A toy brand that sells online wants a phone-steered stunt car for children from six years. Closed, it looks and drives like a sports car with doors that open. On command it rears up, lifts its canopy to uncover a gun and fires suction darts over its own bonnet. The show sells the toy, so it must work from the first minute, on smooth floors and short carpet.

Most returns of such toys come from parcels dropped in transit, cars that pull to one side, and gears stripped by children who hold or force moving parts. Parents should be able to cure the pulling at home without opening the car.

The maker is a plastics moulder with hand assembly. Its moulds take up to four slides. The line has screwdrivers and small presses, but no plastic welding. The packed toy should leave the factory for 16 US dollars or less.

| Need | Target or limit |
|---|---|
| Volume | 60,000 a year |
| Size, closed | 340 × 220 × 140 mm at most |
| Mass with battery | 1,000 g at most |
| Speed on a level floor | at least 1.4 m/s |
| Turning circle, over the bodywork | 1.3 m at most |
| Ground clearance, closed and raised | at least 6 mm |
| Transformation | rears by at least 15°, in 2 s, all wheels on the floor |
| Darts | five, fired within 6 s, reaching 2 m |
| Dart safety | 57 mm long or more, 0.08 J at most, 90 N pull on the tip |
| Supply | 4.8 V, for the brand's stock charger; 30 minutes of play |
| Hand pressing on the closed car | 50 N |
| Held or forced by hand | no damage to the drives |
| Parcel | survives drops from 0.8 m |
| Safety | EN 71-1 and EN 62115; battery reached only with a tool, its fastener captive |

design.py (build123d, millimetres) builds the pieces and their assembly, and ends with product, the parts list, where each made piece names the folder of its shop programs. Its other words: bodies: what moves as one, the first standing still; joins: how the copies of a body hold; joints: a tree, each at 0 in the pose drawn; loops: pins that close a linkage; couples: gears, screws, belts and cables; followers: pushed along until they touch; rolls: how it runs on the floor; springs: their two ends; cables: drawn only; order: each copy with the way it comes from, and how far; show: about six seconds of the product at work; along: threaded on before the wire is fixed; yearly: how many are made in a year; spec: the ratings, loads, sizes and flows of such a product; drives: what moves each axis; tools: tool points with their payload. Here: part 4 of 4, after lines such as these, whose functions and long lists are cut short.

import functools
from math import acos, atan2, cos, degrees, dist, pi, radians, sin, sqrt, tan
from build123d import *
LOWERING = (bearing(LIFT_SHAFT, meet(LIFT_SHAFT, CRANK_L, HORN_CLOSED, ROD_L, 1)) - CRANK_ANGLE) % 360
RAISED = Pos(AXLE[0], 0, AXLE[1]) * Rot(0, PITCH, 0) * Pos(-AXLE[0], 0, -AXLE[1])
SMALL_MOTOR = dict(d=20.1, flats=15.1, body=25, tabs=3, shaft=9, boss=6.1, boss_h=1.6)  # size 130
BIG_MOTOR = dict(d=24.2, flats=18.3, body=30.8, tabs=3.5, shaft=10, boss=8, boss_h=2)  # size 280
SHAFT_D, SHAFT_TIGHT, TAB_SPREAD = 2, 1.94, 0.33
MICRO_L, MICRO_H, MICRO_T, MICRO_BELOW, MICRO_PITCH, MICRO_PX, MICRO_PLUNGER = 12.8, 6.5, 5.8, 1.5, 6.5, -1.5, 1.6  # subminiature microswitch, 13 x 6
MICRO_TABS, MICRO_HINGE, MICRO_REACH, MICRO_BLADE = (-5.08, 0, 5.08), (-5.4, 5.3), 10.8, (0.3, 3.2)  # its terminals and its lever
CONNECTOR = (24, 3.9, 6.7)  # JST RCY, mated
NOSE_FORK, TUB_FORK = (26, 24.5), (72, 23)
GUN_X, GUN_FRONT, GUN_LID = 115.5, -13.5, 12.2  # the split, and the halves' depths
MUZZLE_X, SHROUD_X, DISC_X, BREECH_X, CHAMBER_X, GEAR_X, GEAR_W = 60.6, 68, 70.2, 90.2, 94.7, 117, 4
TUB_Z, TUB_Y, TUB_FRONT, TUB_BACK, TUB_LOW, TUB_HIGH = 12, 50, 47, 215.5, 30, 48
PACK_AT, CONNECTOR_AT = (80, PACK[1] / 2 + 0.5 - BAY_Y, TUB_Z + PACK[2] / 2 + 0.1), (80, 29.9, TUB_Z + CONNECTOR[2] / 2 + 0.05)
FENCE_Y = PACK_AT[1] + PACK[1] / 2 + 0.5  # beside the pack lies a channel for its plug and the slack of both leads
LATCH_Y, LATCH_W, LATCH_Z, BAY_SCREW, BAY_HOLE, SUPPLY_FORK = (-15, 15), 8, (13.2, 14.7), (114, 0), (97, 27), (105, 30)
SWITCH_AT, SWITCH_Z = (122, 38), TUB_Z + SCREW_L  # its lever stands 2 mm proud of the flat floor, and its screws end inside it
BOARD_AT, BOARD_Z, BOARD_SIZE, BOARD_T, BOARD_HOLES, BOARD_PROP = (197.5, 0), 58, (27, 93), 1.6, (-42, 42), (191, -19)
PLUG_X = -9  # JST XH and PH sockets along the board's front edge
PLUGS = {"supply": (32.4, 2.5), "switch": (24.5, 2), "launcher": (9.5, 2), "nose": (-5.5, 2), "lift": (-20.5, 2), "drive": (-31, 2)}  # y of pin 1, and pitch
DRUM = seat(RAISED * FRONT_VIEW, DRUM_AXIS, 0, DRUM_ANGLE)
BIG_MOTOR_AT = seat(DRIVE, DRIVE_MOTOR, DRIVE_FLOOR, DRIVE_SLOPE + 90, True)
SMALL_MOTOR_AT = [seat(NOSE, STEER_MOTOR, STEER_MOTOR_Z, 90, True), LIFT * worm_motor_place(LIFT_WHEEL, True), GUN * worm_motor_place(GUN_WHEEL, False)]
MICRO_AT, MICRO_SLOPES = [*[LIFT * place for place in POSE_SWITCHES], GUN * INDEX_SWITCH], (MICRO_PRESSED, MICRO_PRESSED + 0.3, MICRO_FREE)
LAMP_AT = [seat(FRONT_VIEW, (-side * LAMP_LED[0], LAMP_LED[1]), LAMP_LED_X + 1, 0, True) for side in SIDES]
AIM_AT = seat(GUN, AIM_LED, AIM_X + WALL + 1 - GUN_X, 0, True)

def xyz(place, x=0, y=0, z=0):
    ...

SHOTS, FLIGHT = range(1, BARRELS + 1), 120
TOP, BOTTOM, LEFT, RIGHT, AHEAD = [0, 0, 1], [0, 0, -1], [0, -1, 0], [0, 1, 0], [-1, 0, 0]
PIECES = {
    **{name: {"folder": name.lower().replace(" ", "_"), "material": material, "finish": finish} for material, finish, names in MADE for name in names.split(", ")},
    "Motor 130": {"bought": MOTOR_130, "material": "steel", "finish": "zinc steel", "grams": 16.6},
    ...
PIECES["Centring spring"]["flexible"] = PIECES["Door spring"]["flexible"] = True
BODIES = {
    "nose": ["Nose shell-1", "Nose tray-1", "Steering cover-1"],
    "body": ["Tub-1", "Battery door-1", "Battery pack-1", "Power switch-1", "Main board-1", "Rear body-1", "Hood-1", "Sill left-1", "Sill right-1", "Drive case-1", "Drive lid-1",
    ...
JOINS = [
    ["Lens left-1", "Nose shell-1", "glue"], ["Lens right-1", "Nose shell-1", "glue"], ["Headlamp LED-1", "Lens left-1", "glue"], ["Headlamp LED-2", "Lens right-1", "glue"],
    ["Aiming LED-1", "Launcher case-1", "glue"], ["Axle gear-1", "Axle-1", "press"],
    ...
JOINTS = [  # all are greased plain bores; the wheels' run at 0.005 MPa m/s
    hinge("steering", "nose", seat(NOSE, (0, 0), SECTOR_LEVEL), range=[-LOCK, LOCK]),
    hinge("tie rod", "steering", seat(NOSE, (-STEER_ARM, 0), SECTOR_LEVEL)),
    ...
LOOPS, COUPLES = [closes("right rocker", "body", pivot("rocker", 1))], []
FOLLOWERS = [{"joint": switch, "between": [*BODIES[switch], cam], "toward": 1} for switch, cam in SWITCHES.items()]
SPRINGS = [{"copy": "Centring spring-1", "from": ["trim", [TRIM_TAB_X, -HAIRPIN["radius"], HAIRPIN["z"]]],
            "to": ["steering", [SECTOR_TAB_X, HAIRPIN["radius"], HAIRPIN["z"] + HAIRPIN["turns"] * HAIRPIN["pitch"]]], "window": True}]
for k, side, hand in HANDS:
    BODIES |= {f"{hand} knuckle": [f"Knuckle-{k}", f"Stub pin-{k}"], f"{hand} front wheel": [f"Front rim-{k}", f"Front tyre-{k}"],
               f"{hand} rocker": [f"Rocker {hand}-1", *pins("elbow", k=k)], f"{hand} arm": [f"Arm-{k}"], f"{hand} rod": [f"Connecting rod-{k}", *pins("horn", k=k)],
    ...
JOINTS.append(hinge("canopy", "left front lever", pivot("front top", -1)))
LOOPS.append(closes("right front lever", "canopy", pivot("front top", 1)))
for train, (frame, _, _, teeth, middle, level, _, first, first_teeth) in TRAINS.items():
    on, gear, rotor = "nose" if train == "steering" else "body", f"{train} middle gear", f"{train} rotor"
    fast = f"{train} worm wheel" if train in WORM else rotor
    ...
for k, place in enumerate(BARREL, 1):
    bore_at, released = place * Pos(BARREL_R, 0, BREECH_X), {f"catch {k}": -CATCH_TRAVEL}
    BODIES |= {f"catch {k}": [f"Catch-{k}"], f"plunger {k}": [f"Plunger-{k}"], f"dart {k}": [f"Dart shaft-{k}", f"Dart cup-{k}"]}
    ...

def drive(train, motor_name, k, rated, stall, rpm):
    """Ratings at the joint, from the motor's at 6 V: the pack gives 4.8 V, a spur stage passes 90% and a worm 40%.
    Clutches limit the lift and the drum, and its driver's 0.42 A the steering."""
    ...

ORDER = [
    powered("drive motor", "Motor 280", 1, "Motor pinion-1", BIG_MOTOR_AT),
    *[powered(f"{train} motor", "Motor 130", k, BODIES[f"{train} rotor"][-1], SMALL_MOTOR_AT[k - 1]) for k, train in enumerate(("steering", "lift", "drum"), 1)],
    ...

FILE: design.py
def lead(d, colour, *stops):
    """One wire through these (body, point) stops."""
    points = [Vector(p) for _, p in stops]
    ways = [((p - a).normalized() if p != a else Vector()) + ((b - p).normalized() if p != b else Vector()) for a, p, b in zip([points[0], *points], points, [*points[1:], points[-1]])]
    return {"d": d, "finish": f"{colour} plastic", "through": [[body, list(p), [round(v, 3) for v in way.normalized()]] for (body, p), way in zip(stops, ways)]}


def in_body(*points, by=(0, 0, 0)):
    return [("body", xyz(RAISED * Pos(*by), *p)) for p in points]


def in_nose(*points, by=(0, 0, 0)):
    return [("nose", xyz(Pos(*by), *p)) for p in points]


def from_plug(plug, pin):
    x, y, z = BOARD_AT[0] + PLUG_X, PLUGS[plug][0] + (pin - 1) * PLUGS[plug][1], BOARD_Z + BOARD_T
    return in_body((x, y, z), (x, y, z + 8), (x - 3.5, y, z + 11.5))


def motor_tab(place, size, side):
    return xyz(place, side * size["d"] * TAB_SPREAD, 0, 0.5 - size["body"] - size["tabs"])


def micro_tab(place, k):
    return xyz(place, MICRO_TABS[k], -MICRO_BELOW - 3.2, MICRO_T / 2)


def led_leg(place, side):
    return xyz(place, side * 1.27, 0, -3.8)


def to_nose(pin):
    """Beside the launcher, and from the tub's fork to the nose's."""
    by = (0, 0.55 * (-1) ** pin, 1.1 * ((pin - 1) // 2))
    return [*from_plug("nose", pin), *in_body((182, 15, 73), (174, 20, 69), (150, 20, 56), (134, 20.5, 46), (130, 25, 45), (129.6, 31, 44), (124, 34, 43), (106, 35, 42), (92, 26, 36), (80, 23, 33), (*TUB_FORK, 33), (64, 23, 33),
                                             (54, 22, 33), (44, 21, 29), by=by), *in_nose((41, 21, 52), (35, 24.5, 43), (*NOSE_FORK, 41.5), (22, 24.5, 41.5), by=by)]


def side_of(pin):
    return (-1) ** pin

def pole(end, side, out=0):
    return CONNECTOR_AT[0] + end * (CONNECTOR[0] / 2 + out), CONNECTOR_AT[1], CONNECTOR_AT[2] + side * 1.25


LANE_Y, SWITCH_TABS = FENCE_Y + 2.6, {1: 0, 2: -3}
CABLES = []
for pin, colour in ((1, "red"), (2, "black")):
    side = side_of(pin)
    tab = motor_tab(BIG_MOTOR_AT, BIG_MOTOR, side)
    low, high, fork = pole(1, side)[2], 24.6 - 0.8 * side, TUB_LOW + 1.8 + 0.8 * side
    CABLES += [  # the pack's lead and the car's each lie in a loop of 60 mm, so that the plug comes out of the bay
        lead(1.4, colour, *in_body((58, FENCE_Y - 0.5, low), (59, LANE_Y - 0.6, low), (63, LANE_Y, low), (100, LANE_Y, low), (104, 27.4, low), pole(1, side, 8), pole(1, side))),
        lead(1.4, colour, *in_body(pole(-1, side), pole(-1, side, 6), (57.5 + side, 28, 20), *[(x, LANE_Y, high) for x in (63, 67, 87, 91)], (BAY_HOLE[0] - 0.8 * side, 26.6, 27.4),
                                   (BAY_HOLE[0] - 0.8 * side, BAY_HOLE[1], 30), (101, 29.6, fork), (*SUPPLY_FORK, fork), (109, 31.6, fork + 0.5), (113, 33.6, fork + 2)),
             *in_body((120, 35, 37), (130, 37, 44), (142, 36, 57), (165, 35, 68), by=(0, 0.8 * side, 0)), *from_plug("supply", pin)[::-1]),
        lead(1, "blue", *in_body((SWITCH_AT[0] + SWITCH_TABS[pin], SWITCH_AT[1], SWITCH_Z + 8)), *in_body((123, 38.6, 33), (133, 39, 43), (146, 33, 58), (166, 27, 69), by=(0.8 * side, -0.6 * side, 0)),
             *from_plug("switch", pin)[::-1]),
        lead(1.4, colour, *from_plug("drive", pin), *in_body((180, -30 + side, 66), (181, -30 + side, 54), (192, -28 + side, 43 + 5 * side)), ("body", [tab[0], -21, tab[2]]), ("body", tab)),
        lead(1, colour, *from_plug("lift", pin + 4)[:2], *in_body((187, -7 + side, 75 + 2 * side), (184, -1.5, 73 + 6 * side)), ("body", motor_tab(SMALL_MOTOR_AT[1], SMALL_MOTOR, side))),
        *[lead(1, "yellow", *from_plug("lift", pin + 2 * k), *in_body((181.6, -19.5 + 4 * k + side, 66), (181, -12 + 3 * k + side, 57)),
               *in_body((173, -2, 54.5), (165, -2, 54.5), (162, -2, 55), by=(0, 1.2 * (1 - k), 0.6 * side)), ("body", micro_tab(MICRO_AT[k], pin - 1))) for k in range(2)],
        lead(1, colour, *from_plug("launcher", pin), *in_body((181, 18.6, 75 + side), (170, 19.5, 76 + side), (140, 20, 77 + side), (GUN_X - 6.6 * side + 5, 21.5, 78 + side)), ("body", motor_tab(SMALL_MOTOR_AT[2], SMALL_MOTOR, -side))),
        lead(1, "white", *from_plug("launcher", pin + 2), *in_body((181, 19.8, 73), (170, 21, 75), (138, 21, 74.5), (112, 24, 76), (100, 20, 77), (96.5, 13, 78), (95.5, 7, 78), (90, 2.5, 78), by=(0, 0, 0.6 * side)),
             ("body", led_leg(AIM_AT, side))),
        lead(1, "yellow", *from_plug("launcher", pin + 4), *in_body((168, 23, 71), (146, 20.5, 68), (133, 21, 66), (130, 25, 64), (129.6, 31, 61), (126, 33.5, 59), (119, 36.5, 54), (114.5, 33, 52), (113.6, 29, 52), by=(0, 0, 0.6 * side)),
             ("body", micro_tab(MICRO_AT[2], pin - 1))),
        lead(1, "black", *to_nose(pin), *in_nose((19.5, 22 + side, 47), (21, 13 + 4 * side, 56), (20, 8 + 6.6 * side, 65), (16, 8 + 6.6 * side, 67)), ("nose", motor_tab(SMALL_MOTOR_AT[0], SMALL_MOTOR, side))),
        lead(1, "black", *to_nose(pin + 2), *in_nose((19, 22, 47), (24, 10, 48), (24, -12, 46), (2, -32, 45), (-22, -44, 41), by=(0, 0.6 * side, 0)), ("nose", led_leg(LAMP_AT[0], side))),
        lead(1, "black", *to_nose(pin + 4), *in_nose((16, 29, 45), (-2, 35, 45), (-22, 44, 41), by=(0, 0.6 * side, 0)), ("nose", led_leg(LAMP_AT[1], side)))]

product = {
    "name": "Transforming dart-firing RC car",
    "yearly": 60000,
    "pieces": PIECES, "bodies": BODIES, "joins": JOINS, "joints": JOINTS, "loops": LOOPS, "couples": COUPLES, "followers": FOLLOWERS, "springs": SPRINGS,
    "rolls": {"along": AHEAD, "wheels": [["drive", "Rear tyre-1"], ["left front wheel", "Front tyre-1"], ["right front wheel", "Front tyre-2"]], "driven_by": "drive"},
    "drives": [drive("drive", "Motor 280", 1, 0.002, 0.013, 9500), *[drive(train, "Motor 130", k, 0.0007, 0.0036, 12500) for k, train in enumerate(("steering", "lift", "drum"), 1)]],
    "tools": [{"on": "Drum-1", "at": xyz(DRUM, 0, 0, MUZZLE_X), "payload_kg": 0.01}],
    # Rails: the pack gives 4.8 V, 3 A at most, through its own fuse, the keyed connector, the board's fuse, which a diode trips if the poles are reversed, and an IRF7404
    # MOSFET (6 A); a regulator makes 3.3 V, 60 mA, for the Bluetooth module. Each lead ends in a keyed plug on the board, which isn't drawn
    # Plug "switch": the power switch, the only hard stop, holds that MOSFET's gate with 0.05 mA; open, it cuts all drives.
    # Plug "drive": 280 motor, 0.55 A running and 1.9 A stalled, on a DRV8212P bridge (4 A), behind a resettable fuse of 0.75 A that a stall trips in seconds.
    # Plug "nose": steering motor on one bridge of a DRV8847, which limits it to 0.42 A (1.1 W) on the lock stop, and two headlamps, 15 mA each.
    # Plug "lift": lift motor on that chip's other bridge, limited to 0.5 A, and the stop and up switches on two inputs. The module fires only while the up switch is closed.
    # Plug "launcher": drum motor, 0.3 A, on a MOSFET behind a resettable fuse of 0.35 A, the aiming LED, 10 mA, and the index switch on an input.
    "cables": CABLES,
    "order": ORDER,
    "show": [{"move": {"lift": LOWERING}, "seconds": 1.3}, {"move": {"drive": 360, "steering": 20}, "seconds": 1}, {"move": {"lift": 0, "steering": 0}, "seconds": 1.3},
             {"light": True, "seconds": 0.3}, {"move": {"drum": 47}, "seconds": 0.6}, {"move": {"dart 5": FLIGHT}, "seconds": 0.4}],
    "spec": {"grams": 760, "volts": 4.8, "run_hours": 0.5},
}
